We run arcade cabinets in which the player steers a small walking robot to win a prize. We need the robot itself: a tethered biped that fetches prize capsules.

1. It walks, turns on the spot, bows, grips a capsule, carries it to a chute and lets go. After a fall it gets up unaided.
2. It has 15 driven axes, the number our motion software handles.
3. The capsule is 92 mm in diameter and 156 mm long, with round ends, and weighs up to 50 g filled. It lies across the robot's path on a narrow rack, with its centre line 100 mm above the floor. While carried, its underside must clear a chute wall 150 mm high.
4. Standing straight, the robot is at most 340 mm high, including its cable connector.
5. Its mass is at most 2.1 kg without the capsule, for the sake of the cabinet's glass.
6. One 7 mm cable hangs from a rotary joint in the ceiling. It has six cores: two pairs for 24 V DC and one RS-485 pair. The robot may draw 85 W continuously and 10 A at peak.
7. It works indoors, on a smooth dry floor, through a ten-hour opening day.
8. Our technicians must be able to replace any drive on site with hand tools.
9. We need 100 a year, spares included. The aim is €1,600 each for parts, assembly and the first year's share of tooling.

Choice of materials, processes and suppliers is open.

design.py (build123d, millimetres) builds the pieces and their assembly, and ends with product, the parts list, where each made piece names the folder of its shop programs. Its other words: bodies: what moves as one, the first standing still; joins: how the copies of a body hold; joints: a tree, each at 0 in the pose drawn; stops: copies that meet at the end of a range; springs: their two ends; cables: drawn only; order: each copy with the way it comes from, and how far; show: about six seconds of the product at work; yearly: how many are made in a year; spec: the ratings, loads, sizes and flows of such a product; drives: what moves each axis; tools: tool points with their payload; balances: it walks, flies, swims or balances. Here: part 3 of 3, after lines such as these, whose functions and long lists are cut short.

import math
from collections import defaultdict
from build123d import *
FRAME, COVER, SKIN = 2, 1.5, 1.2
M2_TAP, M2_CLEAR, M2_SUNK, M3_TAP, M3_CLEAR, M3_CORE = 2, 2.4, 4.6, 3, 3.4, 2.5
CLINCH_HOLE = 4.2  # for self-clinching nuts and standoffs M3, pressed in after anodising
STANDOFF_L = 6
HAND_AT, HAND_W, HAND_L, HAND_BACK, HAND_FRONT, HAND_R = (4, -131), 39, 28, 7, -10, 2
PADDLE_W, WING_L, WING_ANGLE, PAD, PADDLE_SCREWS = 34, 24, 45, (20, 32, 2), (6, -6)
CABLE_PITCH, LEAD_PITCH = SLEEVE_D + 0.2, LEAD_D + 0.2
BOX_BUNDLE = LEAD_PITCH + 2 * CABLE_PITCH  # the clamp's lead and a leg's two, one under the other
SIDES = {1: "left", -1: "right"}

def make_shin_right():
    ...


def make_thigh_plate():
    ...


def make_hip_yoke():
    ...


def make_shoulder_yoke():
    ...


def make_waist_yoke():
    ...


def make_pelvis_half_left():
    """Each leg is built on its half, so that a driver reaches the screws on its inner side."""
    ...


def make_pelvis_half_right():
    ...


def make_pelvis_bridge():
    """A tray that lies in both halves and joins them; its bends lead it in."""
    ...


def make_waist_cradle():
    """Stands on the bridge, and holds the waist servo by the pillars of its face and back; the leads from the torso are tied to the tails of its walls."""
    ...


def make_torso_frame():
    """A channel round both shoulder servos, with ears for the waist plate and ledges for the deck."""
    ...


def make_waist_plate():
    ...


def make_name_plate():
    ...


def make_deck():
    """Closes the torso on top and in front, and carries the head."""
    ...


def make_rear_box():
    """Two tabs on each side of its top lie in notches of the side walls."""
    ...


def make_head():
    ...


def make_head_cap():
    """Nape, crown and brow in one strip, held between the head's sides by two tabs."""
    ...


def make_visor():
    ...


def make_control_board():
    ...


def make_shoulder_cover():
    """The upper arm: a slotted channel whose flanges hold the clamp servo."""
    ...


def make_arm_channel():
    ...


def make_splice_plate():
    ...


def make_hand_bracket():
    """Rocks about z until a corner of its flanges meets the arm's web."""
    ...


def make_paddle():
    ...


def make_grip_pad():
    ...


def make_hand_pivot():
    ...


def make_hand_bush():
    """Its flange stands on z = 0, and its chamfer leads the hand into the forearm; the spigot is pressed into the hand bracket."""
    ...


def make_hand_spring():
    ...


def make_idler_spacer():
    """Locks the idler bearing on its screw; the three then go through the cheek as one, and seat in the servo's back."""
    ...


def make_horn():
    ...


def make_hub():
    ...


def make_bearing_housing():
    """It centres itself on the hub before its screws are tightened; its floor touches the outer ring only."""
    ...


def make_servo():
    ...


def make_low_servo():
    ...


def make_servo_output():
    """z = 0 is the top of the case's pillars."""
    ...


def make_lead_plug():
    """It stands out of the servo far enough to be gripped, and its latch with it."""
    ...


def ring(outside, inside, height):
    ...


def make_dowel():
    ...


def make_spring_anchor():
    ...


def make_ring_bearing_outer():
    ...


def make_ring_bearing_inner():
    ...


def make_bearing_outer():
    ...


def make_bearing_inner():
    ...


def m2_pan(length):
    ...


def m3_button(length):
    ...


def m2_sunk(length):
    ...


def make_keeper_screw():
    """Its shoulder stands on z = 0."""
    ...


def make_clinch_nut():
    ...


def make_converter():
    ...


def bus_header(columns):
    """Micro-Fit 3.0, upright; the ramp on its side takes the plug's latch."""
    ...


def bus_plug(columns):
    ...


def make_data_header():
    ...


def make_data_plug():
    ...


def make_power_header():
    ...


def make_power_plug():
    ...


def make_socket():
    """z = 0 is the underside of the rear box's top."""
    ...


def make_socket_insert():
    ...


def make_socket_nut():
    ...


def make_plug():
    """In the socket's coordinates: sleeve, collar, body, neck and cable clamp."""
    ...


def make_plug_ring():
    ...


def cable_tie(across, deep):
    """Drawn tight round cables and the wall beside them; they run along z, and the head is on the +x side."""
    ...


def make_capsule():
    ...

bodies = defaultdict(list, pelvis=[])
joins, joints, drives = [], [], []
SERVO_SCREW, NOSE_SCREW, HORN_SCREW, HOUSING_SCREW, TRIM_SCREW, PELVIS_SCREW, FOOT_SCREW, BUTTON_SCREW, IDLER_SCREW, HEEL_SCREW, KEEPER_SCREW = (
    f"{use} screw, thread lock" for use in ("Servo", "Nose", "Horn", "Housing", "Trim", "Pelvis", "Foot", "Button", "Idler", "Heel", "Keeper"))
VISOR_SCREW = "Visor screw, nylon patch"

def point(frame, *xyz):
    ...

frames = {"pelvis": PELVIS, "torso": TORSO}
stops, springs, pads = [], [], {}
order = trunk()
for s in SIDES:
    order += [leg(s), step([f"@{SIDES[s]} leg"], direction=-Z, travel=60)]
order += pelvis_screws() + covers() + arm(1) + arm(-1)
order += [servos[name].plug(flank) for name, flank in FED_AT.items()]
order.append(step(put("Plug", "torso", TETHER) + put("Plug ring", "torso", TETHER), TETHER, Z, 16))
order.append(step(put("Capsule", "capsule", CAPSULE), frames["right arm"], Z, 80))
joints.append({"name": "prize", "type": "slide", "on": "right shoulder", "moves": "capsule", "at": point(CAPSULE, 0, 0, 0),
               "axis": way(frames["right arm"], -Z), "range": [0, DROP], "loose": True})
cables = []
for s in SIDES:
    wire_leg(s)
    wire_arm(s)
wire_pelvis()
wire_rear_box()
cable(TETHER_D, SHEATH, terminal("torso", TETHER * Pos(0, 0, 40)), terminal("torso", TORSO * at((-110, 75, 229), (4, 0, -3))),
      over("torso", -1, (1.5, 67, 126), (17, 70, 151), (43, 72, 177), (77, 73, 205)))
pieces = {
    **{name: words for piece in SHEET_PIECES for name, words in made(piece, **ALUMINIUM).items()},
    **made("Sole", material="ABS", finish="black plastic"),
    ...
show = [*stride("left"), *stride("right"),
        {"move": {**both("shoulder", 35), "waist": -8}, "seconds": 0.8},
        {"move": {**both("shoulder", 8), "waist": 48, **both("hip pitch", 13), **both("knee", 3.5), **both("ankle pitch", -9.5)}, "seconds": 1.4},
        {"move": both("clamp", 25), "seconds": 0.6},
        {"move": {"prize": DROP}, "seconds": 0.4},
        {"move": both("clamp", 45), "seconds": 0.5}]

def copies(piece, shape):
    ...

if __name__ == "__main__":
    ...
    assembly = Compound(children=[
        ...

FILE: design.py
        *copies("Shin right", make_shin_right()),  # Shin right
        *copies("Thigh plate", make_thigh_plate()),  # Thigh plate
        *copies("Hip yoke", make_hip_yoke()),  # Hip yoke
        *copies("Pelvis half left", make_pelvis_half_left()),  # Pelvis half left
        *copies("Pelvis half right", make_pelvis_half_right()),  # Pelvis half right
        *copies("Pelvis bridge", make_pelvis_bridge()),  # Pelvis bridge
        *copies("Waist cradle", make_waist_cradle()),  # Waist cradle
        *copies("Waist yoke", make_waist_yoke()),  # Waist yoke
        *copies("Torso frame", make_torso_frame()),  # Torso frame
        *copies("Waist plate", make_waist_plate()),  # Waist plate
        *copies("Name plate", make_name_plate()),  # Name plate
        *copies("Deck", make_deck()),  # Deck
        *copies("Head", make_head()),  # Head
        *copies("Head cap", make_head_cap()),  # Head cap
        *copies("Visor", make_visor()),  # Visor
        *copies("Rear box", make_rear_box()),  # Rear box
        *copies("Control board", make_control_board()),  # Control board
        *copies("Shoulder yoke", make_shoulder_yoke()),  # Shoulder yoke
        *copies("Shoulder cover", make_shoulder_cover()),  # Shoulder cover
        *copies("Splice plate", make_splice_plate()),  # Splice plate
        *copies("Arm channel", make_arm_channel()),  # Arm channel
        *copies("Hand bracket", make_hand_bracket()),  # Hand bracket
        *copies("Paddle", make_paddle()),  # Paddle
        *copies("Grip pad", make_grip_pad()),  # Grip pad
        *copies("Hand pivot", make_hand_pivot()),  # Hand pivot
        *copies("Hand bush", make_hand_bush()),  # Hand bush
        *copies("Idler spacer", make_idler_spacer()),  # Idler spacer
        *copies("Hand spring", make_hand_spring()),  # Hand spring
        *copies("Hub", make_hub()),  # Hub
        *copies("Bearing housing", make_bearing_housing()),  # Bearing housing
        *copies("Servo", make_servo()),  # Servo
        *copies("Servo output", make_servo_output()),  # Servo output
        *copies("Low servo", make_low_servo()),  # Low servo
        *copies("Low servo output", make_servo_output()),  # Low servo output
        *copies("Knee servo", make_servo()),  # Knee servo
        *copies("Knee servo output", make_servo_output()),  # Knee servo output
        *copies("Waist servo", make_low_servo()),  # Waist servo
        *copies("Waist servo output", make_servo_output()),  # Waist servo output
        *copies("Horn", make_horn()),  # Horn
        *copies("Lead plug", make_lead_plug()),  # Lead plug
        *copies("Idler bearing outer", make_bearing_outer()),  # Idler bearing outer
        *copies("Idler bearing inner", make_bearing_inner()),  # Idler bearing inner
        *copies(SERVO_SCREW, m2_pan(6)),  # Servo screw, thread lock
        *copies(HORN_SCREW, m2_pan(5)),  # Horn screw, thread lock
        *copies(TRIM_SCREW, m2_pan(4)),  # Trim screw, thread lock
        *copies(VISOR_SCREW, m2_pan(4)),  # Visor screw, nylon patch
        *copies(FOOT_SCREW, m2_sunk(4)),  # Foot screw, thread lock
        *copies(NOSE_SCREW, m2_sunk(6)),  # Nose screw, thread lock
        *copies(HOUSING_SCREW, m2_pan(5)),  # Housing screw, thread lock
        *copies(HEEL_SCREW, m3_button(10)),  # Heel screw, thread lock
        *copies(BUTTON_SCREW, m3_button(6)),  # Button screw, thread lock
        *copies(PELVIS_SCREW, m2_pan(4)),  # Pelvis screw, thread lock
        *copies(IDLER_SCREW, m3_button(16)),  # Idler screw, thread lock
        *copies(KEEPER_SCREW, make_keeper_screw()),  # Keeper screw, thread lock
        *copies("Clinch nut", make_clinch_nut()),  # Clinch nut
        *copies("Dowel", make_dowel()),  # Dowel
        *copies("Ring bearing outer", make_ring_bearing_outer()),  # Ring bearing outer
        *copies("Ring bearing inner", make_ring_bearing_inner()),  # Ring bearing inner
        *copies("Standoff", ring(CLINCH_HOLE, M3_TAP, STANDOFF_L)),  # Standoff
        *copies("Spring anchor", make_spring_anchor()),  # Spring anchor
        *copies("Converter", make_converter()),  # Converter
        *copies("Bus header", bus_header(3)),  # Bus header
        *copies("Bus plug", bus_plug(3)),  # Bus plug
        *copies("Pelvis header", bus_header(5)),  # Pelvis header
        *copies("Pelvis plug", bus_plug(5)),  # Pelvis plug
        *copies("Data header", make_data_header()),  # Data header
        *copies("Data plug", make_data_plug()),  # Data plug
        *copies("Power header", make_power_header()),  # Power header
        *copies("Power plug", make_power_plug()),  # Power plug
        *copies("Socket", make_socket()),  # Socket
        *copies("Socket insert", make_socket_insert()),  # Socket insert
        *copies("Socket nut", make_socket_nut()),  # Socket nut
        *copies("Plug", make_plug()),  # Plug
        *copies("Plug ring", make_plug_ring()),  # Plug ring
        *copies("Cable tie", cable_tie(CABLE_PITCH, CABLE_PITCH + FRAME)),  # Cable tie
        *copies("Box tie", cable_tie(CABLE_PITCH, BOX_BUNDLE + SKIN)),  # Box tie
        *copies("Pelvis tie", cable_tie(CABLE_PITCH, 2 * CABLE_PITCH + FRAME)),  # Pelvis tie
        *copies("Lead tie", cable_tie(LEAD_PITCH, LEAD_PITCH + FRAME)),  # Lead tie
        *copies("Cover tie", cable_tie(LEAD_PITCH, LEAD_PITCH + COVER)),  # Cover tie
        *copies("Wall tie", cable_tie(LEAD_PITCH, 2 * LEAD_PITCH + SKIN)),  # Wall tie
        *copies("Cradle tie", cable_tie(LEAD_PITCH, 2 * LEAD_PITCH + FRAME)),  # Cradle tie
        *copies("Capsule", make_capsule()),  # Capsule
    ])

product = {
    "name": "Biped prize robot",
    "yearly": 100,
    "pieces": pieces,
    "bodies": dict(bodies),
    "joins": joins,
    "joints": joints,
    "stops": stops,
    "springs": springs,
    "drives": drives,
    "balances": True,
    # The electrics
    # Supply: the cabinet sends 24 V, 10 A through its fuse, door switch and stop relay; the stop button drops that relay, and so every drive.
    # Tether: six cores, two pairs for 24 V and one RS-485 pair, to the M16 plug (5 A a pin).
    # 24 V rail: socket to the converter by four cores of 0.5 mm2; 3.4 A with every servo at its rated torque, 8.3 A with all stalled.
    # 6 V rail, 15 A lasting and 35 A peak, cut back to 12.7 A after 1 s: converter to J1 (XT30) by two cores of 1.5 mm2; the servos take 12.2 A at rated torque and 30 A all stalled.
    # 3.3 V rail, 0.1 A: regulator on the board, behind a diode and 1000 uF, for the processor, the RS-485 transceiver (J9) and the accelerometer.
    # Whenever it wakes, the processor waits 3 s before it drives the servos, so that J1 cools after a stall.
    # Each servo has its own motor driver and potentiometer, takes 2 A at stall, and goes limp when its line falls silent. There are no brakes and no fan.
    # A lead has three cores of 0.34 mm2 (6 V, ground, serial line) and contacts of its own, 5 A each; it feeds two servos at most, and nothing is spliced.
    # Each branch has a resettable fuse that holds 2.6 A and trips at 5 A:
    #   J2, J3: sleeved lead to the hip pitch, link on to the knee (F1, F3); sleeved lead to the ankle pitch, link on to the ankle roll (F2, F4)
    #   J4, J5: leads to the shoulder and to the clamp (F5, F6)          J6: leads to both hip yaws (F7) and to the waist (F8)
    # J2 to J5 have one pin-out (6 V on 1 and 3, serial line on 2 and 5, ground on 4 and 6), so a plug in the wrong header does no harm.
    "cables": cables,
    "tools": [{"on": pads[s][0]["put"][0], "at": point(frames[f"{name} hand"], HAND_FRONT - FRAME - PAD[2], 0, 0), "payload_kg": 0.05} for s, name in SIDES.items()],
    "order": order,
    "show": show,
    "spec": {"grams": 1635, "volts": 24, "watts": 85},
}
